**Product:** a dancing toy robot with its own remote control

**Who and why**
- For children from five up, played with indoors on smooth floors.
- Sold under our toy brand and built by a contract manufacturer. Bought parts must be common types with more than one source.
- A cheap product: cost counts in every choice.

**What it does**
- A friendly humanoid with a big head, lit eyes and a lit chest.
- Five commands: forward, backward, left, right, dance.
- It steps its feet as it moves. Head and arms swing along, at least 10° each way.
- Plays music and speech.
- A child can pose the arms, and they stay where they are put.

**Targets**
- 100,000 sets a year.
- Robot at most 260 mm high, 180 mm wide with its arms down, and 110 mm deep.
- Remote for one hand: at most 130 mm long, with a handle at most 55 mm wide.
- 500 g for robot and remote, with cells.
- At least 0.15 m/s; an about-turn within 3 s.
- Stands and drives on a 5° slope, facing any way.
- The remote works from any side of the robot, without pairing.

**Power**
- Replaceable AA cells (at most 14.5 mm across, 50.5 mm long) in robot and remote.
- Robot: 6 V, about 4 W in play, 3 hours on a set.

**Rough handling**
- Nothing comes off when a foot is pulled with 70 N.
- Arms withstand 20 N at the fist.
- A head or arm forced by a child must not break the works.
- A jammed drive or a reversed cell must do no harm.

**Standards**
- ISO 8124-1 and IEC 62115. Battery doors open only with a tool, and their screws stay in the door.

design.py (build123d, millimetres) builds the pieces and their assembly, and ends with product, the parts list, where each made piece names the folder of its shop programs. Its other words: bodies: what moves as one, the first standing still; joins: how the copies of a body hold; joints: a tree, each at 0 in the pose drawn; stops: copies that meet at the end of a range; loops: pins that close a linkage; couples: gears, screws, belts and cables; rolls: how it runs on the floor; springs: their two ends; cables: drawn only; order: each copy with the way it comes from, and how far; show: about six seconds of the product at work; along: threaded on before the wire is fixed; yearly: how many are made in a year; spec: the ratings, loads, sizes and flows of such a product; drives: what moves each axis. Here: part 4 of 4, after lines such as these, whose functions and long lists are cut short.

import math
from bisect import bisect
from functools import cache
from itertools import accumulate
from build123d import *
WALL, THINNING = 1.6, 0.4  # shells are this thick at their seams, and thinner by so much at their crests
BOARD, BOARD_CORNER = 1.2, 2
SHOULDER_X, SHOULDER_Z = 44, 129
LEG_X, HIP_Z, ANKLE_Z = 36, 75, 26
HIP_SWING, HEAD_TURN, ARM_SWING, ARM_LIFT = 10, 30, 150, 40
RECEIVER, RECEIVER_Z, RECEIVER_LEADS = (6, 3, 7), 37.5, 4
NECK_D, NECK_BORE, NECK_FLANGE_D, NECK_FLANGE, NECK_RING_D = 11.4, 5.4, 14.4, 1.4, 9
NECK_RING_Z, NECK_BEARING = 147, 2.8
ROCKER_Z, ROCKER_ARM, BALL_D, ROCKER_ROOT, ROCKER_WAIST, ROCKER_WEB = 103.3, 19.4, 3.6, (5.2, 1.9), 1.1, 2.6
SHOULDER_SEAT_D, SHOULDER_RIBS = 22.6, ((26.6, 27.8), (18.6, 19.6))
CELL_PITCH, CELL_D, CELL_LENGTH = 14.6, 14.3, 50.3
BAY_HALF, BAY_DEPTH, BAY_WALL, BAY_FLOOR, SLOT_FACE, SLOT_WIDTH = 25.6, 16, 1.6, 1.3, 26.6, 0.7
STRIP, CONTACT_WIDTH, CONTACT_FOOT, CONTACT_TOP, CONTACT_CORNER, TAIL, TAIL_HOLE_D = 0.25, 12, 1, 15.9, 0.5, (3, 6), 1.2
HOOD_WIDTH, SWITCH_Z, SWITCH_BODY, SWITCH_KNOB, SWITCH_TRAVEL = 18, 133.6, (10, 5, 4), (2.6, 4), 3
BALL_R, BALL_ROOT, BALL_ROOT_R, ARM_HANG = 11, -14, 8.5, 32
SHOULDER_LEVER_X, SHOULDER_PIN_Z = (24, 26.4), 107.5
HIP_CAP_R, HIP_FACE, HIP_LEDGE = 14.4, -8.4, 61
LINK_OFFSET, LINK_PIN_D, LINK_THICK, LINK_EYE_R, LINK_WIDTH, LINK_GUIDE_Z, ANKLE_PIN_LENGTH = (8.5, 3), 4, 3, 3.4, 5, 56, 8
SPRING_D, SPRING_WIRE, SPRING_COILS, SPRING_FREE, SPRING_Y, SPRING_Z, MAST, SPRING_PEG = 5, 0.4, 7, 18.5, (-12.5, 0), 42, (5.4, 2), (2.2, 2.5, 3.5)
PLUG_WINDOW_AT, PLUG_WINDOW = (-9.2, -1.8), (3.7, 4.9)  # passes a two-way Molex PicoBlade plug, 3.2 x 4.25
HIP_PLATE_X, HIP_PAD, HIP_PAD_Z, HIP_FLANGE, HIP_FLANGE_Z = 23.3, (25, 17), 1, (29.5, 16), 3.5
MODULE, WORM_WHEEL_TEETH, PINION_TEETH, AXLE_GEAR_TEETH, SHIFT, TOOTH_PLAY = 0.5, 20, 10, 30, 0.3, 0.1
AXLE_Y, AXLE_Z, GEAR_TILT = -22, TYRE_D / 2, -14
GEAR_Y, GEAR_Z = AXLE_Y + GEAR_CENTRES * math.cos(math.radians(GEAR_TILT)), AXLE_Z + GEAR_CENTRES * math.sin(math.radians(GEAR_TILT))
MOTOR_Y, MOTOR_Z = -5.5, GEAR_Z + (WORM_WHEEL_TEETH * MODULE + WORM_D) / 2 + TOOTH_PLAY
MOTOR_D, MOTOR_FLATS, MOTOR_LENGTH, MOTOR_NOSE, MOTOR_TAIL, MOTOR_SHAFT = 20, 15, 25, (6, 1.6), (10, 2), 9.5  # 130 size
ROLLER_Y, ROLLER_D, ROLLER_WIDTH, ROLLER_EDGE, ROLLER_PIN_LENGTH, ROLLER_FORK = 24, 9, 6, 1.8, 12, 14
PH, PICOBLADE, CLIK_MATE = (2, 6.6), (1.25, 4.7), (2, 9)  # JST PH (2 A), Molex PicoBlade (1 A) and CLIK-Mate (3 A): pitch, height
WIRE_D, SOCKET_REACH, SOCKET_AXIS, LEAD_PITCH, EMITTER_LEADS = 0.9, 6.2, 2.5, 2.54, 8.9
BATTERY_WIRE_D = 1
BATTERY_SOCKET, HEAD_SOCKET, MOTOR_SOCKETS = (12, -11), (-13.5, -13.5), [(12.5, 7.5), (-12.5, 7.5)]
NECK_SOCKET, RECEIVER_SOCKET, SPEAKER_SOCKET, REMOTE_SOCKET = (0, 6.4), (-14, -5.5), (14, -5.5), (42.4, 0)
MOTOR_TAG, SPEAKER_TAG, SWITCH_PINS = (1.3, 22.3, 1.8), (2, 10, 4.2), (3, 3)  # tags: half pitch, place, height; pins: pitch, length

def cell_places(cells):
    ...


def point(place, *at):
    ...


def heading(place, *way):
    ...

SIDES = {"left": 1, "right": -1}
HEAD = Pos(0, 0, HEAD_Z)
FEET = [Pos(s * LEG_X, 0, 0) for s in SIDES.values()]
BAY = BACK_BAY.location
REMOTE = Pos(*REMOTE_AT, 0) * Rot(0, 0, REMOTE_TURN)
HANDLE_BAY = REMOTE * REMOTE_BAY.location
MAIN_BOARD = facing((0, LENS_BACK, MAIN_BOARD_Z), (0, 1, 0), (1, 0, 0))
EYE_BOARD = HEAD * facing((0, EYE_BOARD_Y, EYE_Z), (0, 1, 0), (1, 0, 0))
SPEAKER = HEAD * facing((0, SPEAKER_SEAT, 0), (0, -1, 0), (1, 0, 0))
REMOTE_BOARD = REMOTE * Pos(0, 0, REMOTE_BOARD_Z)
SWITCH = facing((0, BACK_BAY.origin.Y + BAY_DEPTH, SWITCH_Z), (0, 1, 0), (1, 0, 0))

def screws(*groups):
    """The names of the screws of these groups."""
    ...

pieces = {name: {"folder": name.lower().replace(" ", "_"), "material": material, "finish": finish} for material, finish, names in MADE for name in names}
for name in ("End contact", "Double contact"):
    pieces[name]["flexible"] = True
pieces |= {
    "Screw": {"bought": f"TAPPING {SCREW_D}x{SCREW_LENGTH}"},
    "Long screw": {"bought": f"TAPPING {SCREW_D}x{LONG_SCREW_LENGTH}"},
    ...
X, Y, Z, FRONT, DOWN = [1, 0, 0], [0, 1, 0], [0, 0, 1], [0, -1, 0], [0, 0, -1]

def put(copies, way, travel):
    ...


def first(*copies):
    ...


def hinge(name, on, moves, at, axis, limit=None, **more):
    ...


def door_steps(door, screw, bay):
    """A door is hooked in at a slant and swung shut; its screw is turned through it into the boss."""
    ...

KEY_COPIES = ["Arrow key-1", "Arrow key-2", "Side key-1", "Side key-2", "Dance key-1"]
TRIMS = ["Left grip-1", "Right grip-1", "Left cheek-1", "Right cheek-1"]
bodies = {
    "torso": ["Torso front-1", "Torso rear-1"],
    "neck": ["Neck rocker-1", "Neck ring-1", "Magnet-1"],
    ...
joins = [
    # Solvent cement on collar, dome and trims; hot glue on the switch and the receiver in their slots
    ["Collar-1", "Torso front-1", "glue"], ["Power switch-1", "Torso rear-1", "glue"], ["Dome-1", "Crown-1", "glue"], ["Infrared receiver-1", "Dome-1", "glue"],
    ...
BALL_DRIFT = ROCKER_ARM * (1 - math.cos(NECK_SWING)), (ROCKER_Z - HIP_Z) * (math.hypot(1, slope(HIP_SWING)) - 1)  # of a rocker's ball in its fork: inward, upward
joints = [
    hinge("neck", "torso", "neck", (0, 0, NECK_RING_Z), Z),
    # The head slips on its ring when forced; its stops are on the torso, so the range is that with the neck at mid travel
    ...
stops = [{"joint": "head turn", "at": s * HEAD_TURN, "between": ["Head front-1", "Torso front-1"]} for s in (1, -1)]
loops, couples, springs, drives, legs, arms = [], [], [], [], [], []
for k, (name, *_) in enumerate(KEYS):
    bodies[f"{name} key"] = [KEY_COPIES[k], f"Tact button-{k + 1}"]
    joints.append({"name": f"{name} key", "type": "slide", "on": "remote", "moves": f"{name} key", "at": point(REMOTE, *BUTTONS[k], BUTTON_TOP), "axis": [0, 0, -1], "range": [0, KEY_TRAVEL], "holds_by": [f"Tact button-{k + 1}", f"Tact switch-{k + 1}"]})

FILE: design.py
for k, (side, s) in enumerate(SIDES.items(), 1):
    own = lambda *names: [f"{name}-{k}" for name in names]
    handed = lambda *names: [f"{side.title()} {name}-1" for name in names]
    pair = lambda name: [f"{name}-{2 * k - 1}", f"{name}-{2 * k}"]
    x, out, inward, minus_x = s * LEG_X, (s, 0, 0), (-s, 0, 0), (-1, 0, 0)
    outer_wheel, inner_wheel = pair("Wheel")[::s]
    bodies |= {
        f"{side} leg": handed("leg inner", "leg outer") + own("Hip lever") + pair("Ankle cap") + screws(f"{side} lever", f"{side} hip", f"{side} shin"),
        f"{side} link": own("Levelling link"),
        f"{side} shoe": own("Shoe upper", "Sole", "Gearbox case", "Gearbox cover", "Motor", "Gear shaft", "Roller pin", "Ankle pin", "Ankle spring") + screws(f"{side} sole", f"{side} gearbox"),
        f"{side} wheels": own("Axle", "Axle gear", "Tyre") + pair("Wheel"),
        f"{side} gear": own("Compound gear"),
        f"{side} rotor": own("Motor shaft", "Worm"),
        f"{side} roller": own("Roller"),
        f"{side} lever": own("Shoulder lever", "Swing ring"),
        f"{side} shoulder": handed("shoulder front", "shoulder rear") + own("Lift ring") + screws(f"{side} shoulder"),
        f"{side} arm": handed("arm front", "arm rear") + own("Arm tongue", "Hand guard") + screws(f"{side} arm"),
    }
    joins += [[*own("Worm", "Motor shaft"), "press"], [*own("Axle gear", "Axle"), "press"], [*own("Gear shaft", "Gearbox case"), "press"]]  # each on a knurl
    joins += [[wheel_name, f"Axle-{k}", "press"] for wheel_name in pair("Wheel")]  # on knurls
    joins += [[*own("Tyre"), outer_wheel, "press"]]  # stretched on by 3 %
    joins += [[*names, "glue"] for names in zip(pair("Ankle cap"), handed("leg outer", "leg inner"))]
    joints += [
        # The hips have no motor of their own: the shoes swing them through the floor, against the ankle springs
        hinge(f"{side} hip", "torso", f"{side} leg", (x, 0, HIP_Z), X, (-HIP_SWING, HIP_SWING), holds_by="load"),
        hinge(f"{side} ankle", f"{side} leg", f"{side} shoe", (x, 0, ANKLE_Z), X),
        hinge(f"{side} link", "torso", f"{side} link", (x, LINK_OFFSET[0], HIP_Z + LINK_OFFSET[1]), X),
        hinge(f"{side} wheels", f"{side} shoe", f"{side} wheels", (x, AXLE_Y, AXLE_Z), X),
        hinge(f"{side} gear", f"{side} shoe", f"{side} gear", (x, GEAR_Y, GEAR_Z), X),
        hinge(f"{side} rotor", f"{side} shoe", f"{side} rotor", (x, MOTOR_Y, MOTOR_Z), Y),
        hinge(f"{side} roller", f"{side} shoe", f"{side} roller", (x, ROLLER_Y, ROLLER_D / 2), X),
        hinge(f"{side} shoulder", "torso", f"{side} lever", (s * SHOULDER_RIBS[0][0], 0, SHOULDER_Z), X),
        hinge(f"{side} arm swing", f"{side} lever", f"{side} shoulder", (s * (SHOULDER_X + BALL_ROOT), 0, SHOULDER_Z), X, (-ARM_SWING, ARM_SWING), holds_by=own("Swing ring") + handed("shoulder front")),
        hinge(f"{side} arm lift", f"{side} shoulder", f"{side} arm", (s * SHOULDER_X, 0, SHOULDER_Z), [0, -s, 0], (0, ARM_LIFT), holds_by=own("Lift ring", "Arm tongue")),
    ]
    stops += [{"joint": f"{side} hip", "at": end * HIP_SWING, "between": handed("leg inner", "hip plate")} for end in (1, -1)]
    stops += [{"joint": f"{side} arm swing", "at": end * ARM_SWING, "between": handed(half) + own("Ear cap")} for end, half in ((1, "arm rear"), (-1, "arm front"))]
    stops += [{"joint": f"{side} arm lift", "at": end, "between": own("Arm tongue") + handed("shoulder front")} for end in (0, ARM_LIFT)]
    loops += [
        {"between": [f"{side} link", f"{side} shoe"], "at": [x, LINK_OFFSET[0], ANKLE_Z + LINK_OFFSET[1]], "axis": X},
        {"between": [f"{side} leg", f"{side} lever"], "type": "slot", "at": [s * ROCKER_ARM, 0, SHOULDER_PIN_Z], "axis": X, "along": Z},
        {"between": [f"{side} leg", "neck"], "type": "slot", "at": [s * ROCKER_ARM, 0, ROCKER_Z], "axis": [s * BALL_DRIFT[1], 0, BALL_DRIFT[0]], "along": [-s * BALL_DRIFT[0], 0, BALL_DRIFT[1]]},
    ]
    springs.append({"copy": f"Ankle spring-{k}", "from": [f"{side} shoe", [x, SPRING_Y[1], SPRING_Z]], "to": [f"{side} leg", [x, SPRING_Y[0], SPRING_Z]]})
    couples += [
        {"follows": f"{side} gear", "drive": f"{side} wheels", "ratio": -AXLE_GEAR_TEETH / PINION_TEETH, "between": own("Compound gear", "Axle gear")},
        {"follows": f"{side} rotor", "drive": f"{side} gear", "ratio": WORM_WHEEL_TEETH, "between": own("Worm", "Compound gear")},
    ]
    # The motor drives and the wheels follow; the couples are listed from the wheels back
    # 0.8 mN m at 9,000 rpm, 2.5 stalled, through 60 to 1 at 40 %: 0.19 m/s. The tyres slip at 11 mN m.
    drives.append({"joint": f"{side} wheels", "by": own("Motor", "Motor shaft"), "rated": 0.019, "peak": 0.06, "speed": 900})
    legs += [
        {"group": f"{side} motor", "steps": [first(*own("Motor", "Motor shaft")), put(own("Worm"), (0, -1, 0), 12)]},
        {"group": f"{side} axle", "steps": [first(*own("Axle")), put(own("Axle gear"), minus_x, 25)]},
        {"group": f"{side} wheel", "steps": [first(outer_wheel), put(own("Tyre"), out, 8)]},
        {"group": f"{side} gearbox", "steps": [
            first(*own("Gearbox case")), put(own("Gear shaft", "Roller pin", "Ankle pin"), minus_x, 20), put(f"@{side} axle", minus_x, 30), put(own("Compound gear"), minus_x, 25),
            put(f"@{side} motor", minus_x, 25), put(own("Roller", "Levelling link"), minus_x, 15), put(own("Gearbox cover"), minus_x, 25), put(screws(f"{side} gearbox"), minus_x, 20),
            put(f"@{side} wheel", out, 10), put(inner_wheel, inward, 10)]},
        {"group": f"{side} shoe", "steps": [first(*own("Sole")), put(f"@{side} gearbox", Z, 20), put(own("Shoe upper"), Z, 85), put(screws(f"{side} sole"), DOWN, 15), put(own("Ankle spring"), FRONT, 5)]},
        {"group": f"{side} leg", "steps": [
            first(*handed("leg inner")), put(handed("hip plate"), inward, 20), put(own("Hip lever"), inward, 15), put(screws(f"{side} lever"), out, 30), put(f"@{side} shoe", out, 40),
            put(handed("leg outer"), out, 40), put(screws(f"{side} hip"), out, 25), put(screws(f"{side} shin"), inward, 30), put(pair("Ankle cap")[0], out, 10), put(pair("Ankle cap")[1], inward, 10)]},
    ]
    arms += [
        {"group": f"{side} lever", "steps": [first(*own("Shoulder lever")), put(own("Swing ring"), out, 10)]},
        {"group": f"{side} arm", "steps": [
            first(*handed("shoulder front")), put(own("Arm tongue"), Y, 15), put(f"@{side} lever", Y, 15), put(own("Lift ring"), Y, 10), put(handed("shoulder rear"), Y, 25), put(screws(f"{side} shoulder"), Y, 20),
            put(handed("arm front"), FRONT, 25), put(own("Hand guard"), Y, 15), put(handed("arm rear"), Y, 25), put(screws(f"{side} arm"), Y, 25)]},
    ]

# Silicone grease goes on the gears, on the journals of ankles, hips, shoulders and neck, on the links' pins and in the forks; friction rings and tyres stay dry
order = [
    *legs, *arms,
    {"group": "neck", "steps": [first("Neck rocker-1"), put("Magnet-1", FRONT, 5), put("Neck ring-1", Z, 8)]},
    {"group": "back", "steps": [first("Torso rear-1"), put(["Power switch-1", "Power switch knob-1"], FRONT, 40), put(["End contact-1", "End contact-2", "Double contact-1", "Double contact-2", "Double contact-3"], Y, 25)]},
    {"group": "crown", "steps": [first("Dome-1"), put("Infrared receiver-1", DOWN, 15), put("Crown-1", Z, 20)]},
    {"group": "face", "steps": [first("Head front-1"), put("Visor-1", Y, 45), put("Eye reflector-1", Y, 45), put(screws("visor"), Y, 15), put("Eye board-1", Y, 30), put(screws("eye board"), Y, 15),
                                put(["Ear cap-1", "Ear cap-2"], Y, 30), put("@crown", Y, 30)]},
    {"group": "back of head", "steps": [first("Head rear-1"), put("Speaker-1", FRONT, 45), put("Speaker clamp-1", FRONT, 45), put(screws("speaker"), FRONT, 15)]},
    {"group": "remote board", "steps": [first("Remote board-1"), *(put([f"Tact switch-{k}", f"Tact button-{k}"], Z, 5) for k in range(1, 6)), put("Indicator lamp-1", Z, 5), put("Infrared lamp-1", DOWN, 5)]},
    {"group": "remote bottom", "steps": [first("Remote bottom-1"), put(["End contact-3", "End contact-4", "Double contact-4"], DOWN, 25)]},
    {"group": "remote", "steps": [
        first("Remote top-1"), put(KEY_COPIES, DOWN, 30), put("@remote board", DOWN, 25), put(screws("remote board"), DOWN, 15), put("@remote bottom", DOWN, 15), put(screws("remote"), DOWN, 25),
        put(TRIMS[::2], heading(REMOTE, 0, 1, 0), 12), put(TRIMS[1::2], heading(REMOTE, 0, -1, 0), 12), put("Cell-5", DOWN, 20), put("Cell-6", DOWN, 20), *door_steps("Remote door-1", "Door screw-2", HANDLE_BAY)]},
    first("Torso front-1"), put("Chest lens-1", Y, 45), put("Chest diffuser-1", Y, 35), put("Main board-1", Y, 35), put(screws("main board"), Y, 15),
    # The front half lies on its face, and each limb is laid into its seats alone. The neck is lowered with its balls into the forks; each arm's pin follows, and the arm is swung down about it.
    put("@left leg", Y, 60), put("@right leg", Y, 60), {"put": ["@neck"], "path": [[0, 0, 12], [0, 45, 0]]},
    *({"put": [f"@{side} arm"], "turn": {"at": [0, 0, SHOULDER_PIN_Z], "axis": X, "angle": -30}, "path": [[0, 0, 7], [0, 45, 0]]} for side in SIDES),
    put("@back", Y, 50), put(screws("torso"), Y, 60),
    put("Collar-1", Z, 20), {"put": ["@face"], "path": [[0, -4.6, 0], [0, 0, 2], [0, -25, 0]]}, put("@back of head", Y, 40), put(screws("head"), Y, 50),
    *(put(f"Cell-{k}", Y, 20) for k in range(1, 5)), *door_steps("Battery door-1", "Door screw-1", BAY), put("@remote", Z, 50),
]

RED, DARK, YELLOW = "#c0281e plastic", "black plastic", "#d8c030 plastic"


def via(body, place, at, way):
    """A point of a cable, with its direction."""
    return [body, point(place, *at), heading(place, *Vector(way).normalized())]


def cable(d, finish, *through):
    return {"d": d, "finish": finish, "through": list(through)}


def plug(body, board, socket, kind, pin, way=-1):
    """The end of a cable in an upright socket, so many pins from its middle; way 1 leaves it."""
    pitch, height = kind
    return via(body, board, (socket[0] + pin * pitch, socket[1], BOARD + height), (0, 0, way))


def tail(body, bay, x, way):
    """The start of a wire on the solder tail of an end contact."""
    return via(body, bay, (x, -SLOT_FACE - 0.5, CONTACT_FOOT - TAIL[1] + 0.5), way)


HERE = Location()
PLUS_X, MINUS_X = cell_places(4)[::3]
SWITCH_TIP = -SWITCH_BODY[1] - SWITCH_PINS[1] + 0.5

# The battery, head and speaker leads each hang in a loop, so that they are plugged in while their shells stand open
cables = [
    cable(BATTERY_WIRE_D, RED, tail("torso", BAY, PLUS_X, (0, 1, -0.6)), via("torso", HERE, (-18.5, 8.5, 120), X), via("torso", HERE, (-10, 9.5, 120.3), (1, 0.2, 0.3)), via("torso", HERE, (-4, 12.5, 129), (0.4, 0.4, 1)),
          via("torso", SWITCH, (0, 0, SWITCH_TIP), Z)),
    cable(BATTERY_WIRE_D, RED, via("torso", SWITCH, (SWITCH_PINS[0], 0, SWITCH_TIP), DOWN), via("torso", HERE, (3, 13, 126), DOWN), via("torso", HERE, (1, 13, 97), DOWN), via("torso", HERE, (9, 13, 97), Z),
          via("torso", HERE, (10, 5, 115), (0.1, -1, 0.3)), plug("torso", MAIN_BOARD, BATTERY_SOCKET, CLIK_MATE, -0.5)),
    cable(BATTERY_WIRE_D, DARK, tail("torso", BAY, MINUS_X, (0, 1, -0.6)), via("torso", HERE, (19.5, 9, 120.5), (-1, 0, -0.8)), via("torso", HERE, (15, 14, 108), DOWN), via("torso", HERE, (15, 14.5, 94), DOWN), via("torso", HERE, (15, 7, 94), Z),
          via("torso", HERE, (14, 3, 114), (-0.1, -1, 0.5)), plug("torso", MAIN_BOARD, BATTERY_SOCKET, CLIK_MATE, 0.5)),
]
for k, finish in enumerate((RED, YELLOW, RED, YELLOW, DARK, YELLOW, YELLOW), -3):
    x, y = 0.55 * k, 0.55 * (-1) ** k
    cables.append(cable(
        WIRE_D, finish, plug("torso", MAIN_BOARD, HEAD_SOCKET, PICOBLADE, k, 1), via("neck", HERE, (x, -NECK_D / 2, 117 - y), (0, 1, 0.5)), via("neck", HERE, (x, y, 125), Z),
        via("neck", HERE, (x, y, NECK_RING_Z + 3), Z), via("head", HERE, (x, 12 + y, 172), (0, 0.3, 1)), via("head", HERE, (2 * x, 5, 189 + y), FRONT), plug("head", EYE_BOARD, NECK_SOCKET, PICOBLADE, k)))
for k, finish in enumerate((YELLOW, DARK, RED), -1):
    cables.append(cable(WIRE_D, finish, via("head", HEAD, (k * LEAD_PITCH, 0, RECEIVER_Z - RECEIVER_LEADS + 0.5), DOWN), plug("head", EYE_BOARD, RECEIVER_SOCKET, PH, k)))
for pole, finish in ((-1, RED), (1, DARK)):
    cables.append(cable(WIRE_D, finish, via("head", SPEAKER, (pole * SPEAKER_TAG[0], *SPEAKER_TAG[1:]), Z), via("head", HEAD, (22 + pole, 16, -10), DOWN), via("head", HEAD, (22 + pole, 2, -10), Z),
                        plug("head", EYE_BOARD, SPEAKER_SOCKET, PH, pole / 2)))
    cables.append(cable(WIRE_D, finish, tail("remote", HANDLE_BAY, pole * CELL_PITCH / 2, DOWN), via("remote", REMOTE, (14, pole * 12, 25.5), (-1, 0, 0)), via("remote", REMOTE, (14, pole * 5.5, 28.5), X),
                        via("remote", REMOTE_BOARD, (REMOTE_SOCKET[0] - SOCKET_REACH, pole * PH[0] / 2, BOARD + SOCKET_AXIS), X)))
    for (side, s), foot, socket in zip(SIDES.items(), FEET, MOTOR_SOCKETS):
        shoe, leg, apart, (y, z) = f"{side} shoe", f"{side} leg", pole * 0.55, (PLUG_WINDOW_AT[0], HIP_Z + PLUG_WINDOW_AT[1])
        cables.append(cable(
            WIRE_D, finish, via(shoe, foot, (s * pole * MOTOR_TAG[0], MOTOR_Y + MOTOR_TAG[1], MOTOR_Z + MOTOR_FLATS / 2 + MOTOR_TAG[2]), Z),
            via(shoe, foot, (s * (apart - 4), 14, 35), (-0.3 * s, -0.7, 1)), via(leg, foot, (s * (apart - 6), 3, 49), (0, -0.7, 1)), via(leg, foot, (-s * 2, -7 - apart, 66), (0, -0.3, 1)),
            via(leg, foot, (s * (HIP_FACE + WALL), y - apart, z), (-s, 0, 0)), via("torso", HERE, (s * (HIP_PLATE_X - 1), y - apart, z), (-s, 0, 0)),
            via("torso", HERE, (s * 18, -13 - apart, 84), Z), via("torso", HERE, (s * (16.5 + apart), -8.5, 94), (-0.6 * s, 0, 1)), plug("torso", MAIN_BOARD, socket, PICOBLADE, s * pole / 2)))


def dance(swing, seconds, **more):
    return {"move": {"left hip": swing * HIP_SWING, **{name.replace("_", " "): value for name, value in more.items()}}, "seconds": seconds}


product = {
    "name": "Remote-controlled dancing robot",
    "yearly": 100000,
    "pieces": pieces,
    "bodies": bodies,
    "joins": joins,
    "joints": joints,
    "stops": stops,
    "loops": loops,
    "couples": couples,
    "springs": springs,
    "drives": drives,
    "rolls": {"along": FRONT, "wheels": [["left wheels", "Tyre-1"], ["right wheels", "Tyre-2"], ["left roller", "Roller-1"], ["right roller", "Roller-2"]]},
    # 6 V, 0.7 A running and 2.4 A at the peak: four AA cells, through the power switch (the only stop), then a resettable fuse and a MOSFET against a reversed pack on the main board; 26 AWG wires to its battery socket. All other wires are 28 AWG.
    # Each shoe motor: 0.3 A, 1 A stalled, from its own half of a DRV8411 bridge (4 A peak) on the 6 V rail, which limits it to 1 A; the controller reads that current and cuts a motor that stalls for half a second. Two wires up the leg and through the hip to its socket. No brakes, no encoders.
    # Two Hall sensors (controller inputs) on the main board read the rocker's magnet: the controller steps the hips to and fro as it walks, turns back short of their stops, and parks them in the middle.
    # 3.3 V, 0.4 A: low-drop regulator on the main board, good down to 0.95 V a cell, for the controller, the sound memory, the amplifier, the sensors and the red lamp.
    # Seven wires through the neck to the eye board: 6 V and a transistor's return for the eye lamps; 3.3 V, ground and signal of the infrared receiver (a controller input); the amplifier's two outputs for the speaker. The blue chest lamp is on 6 V too.
    # 3 V, 0.1 A: two AA cells in the remote; two wires to its board, which has a resettable fuse and a diode, carries the keys and drives the infrared lamp and the indicator.
    # Every lead is bought with its keyed plugs on; these, and the hot glue beside each solder tag, are not drawn
    "cables": cables,
    "order": order,
    "show": [
        {"light": True, "seconds": 0.4},
        {"move": {"roll": 120}, "seconds": 1, "steady": True},
        dance(1, 0.5, left_arm_lift=30, right_arm_lift=30),
        dance(-1, 0.7),
        dance(1, 0.7, left_arm_swing=-60, right_arm_swing=60, head_turn=-HEAD_TURN / 2),
        dance(-1, 0.8, left_arm_swing=60, right_arm_swing=-60, head_turn=HEAD_TURN / 2),
        dance(1, 0.7, left_arm_swing=0, right_arm_swing=0, head_turn=0),
        dance(0, 0.5, left_arm_lift=0, right_arm_lift=0),
        {"move": {"roll": 0}, "seconds": 1, "steady": True},
    ],
    "spec": {"grams": 500, "volts": 6, "watts": 4, "run_hours": 3},
}
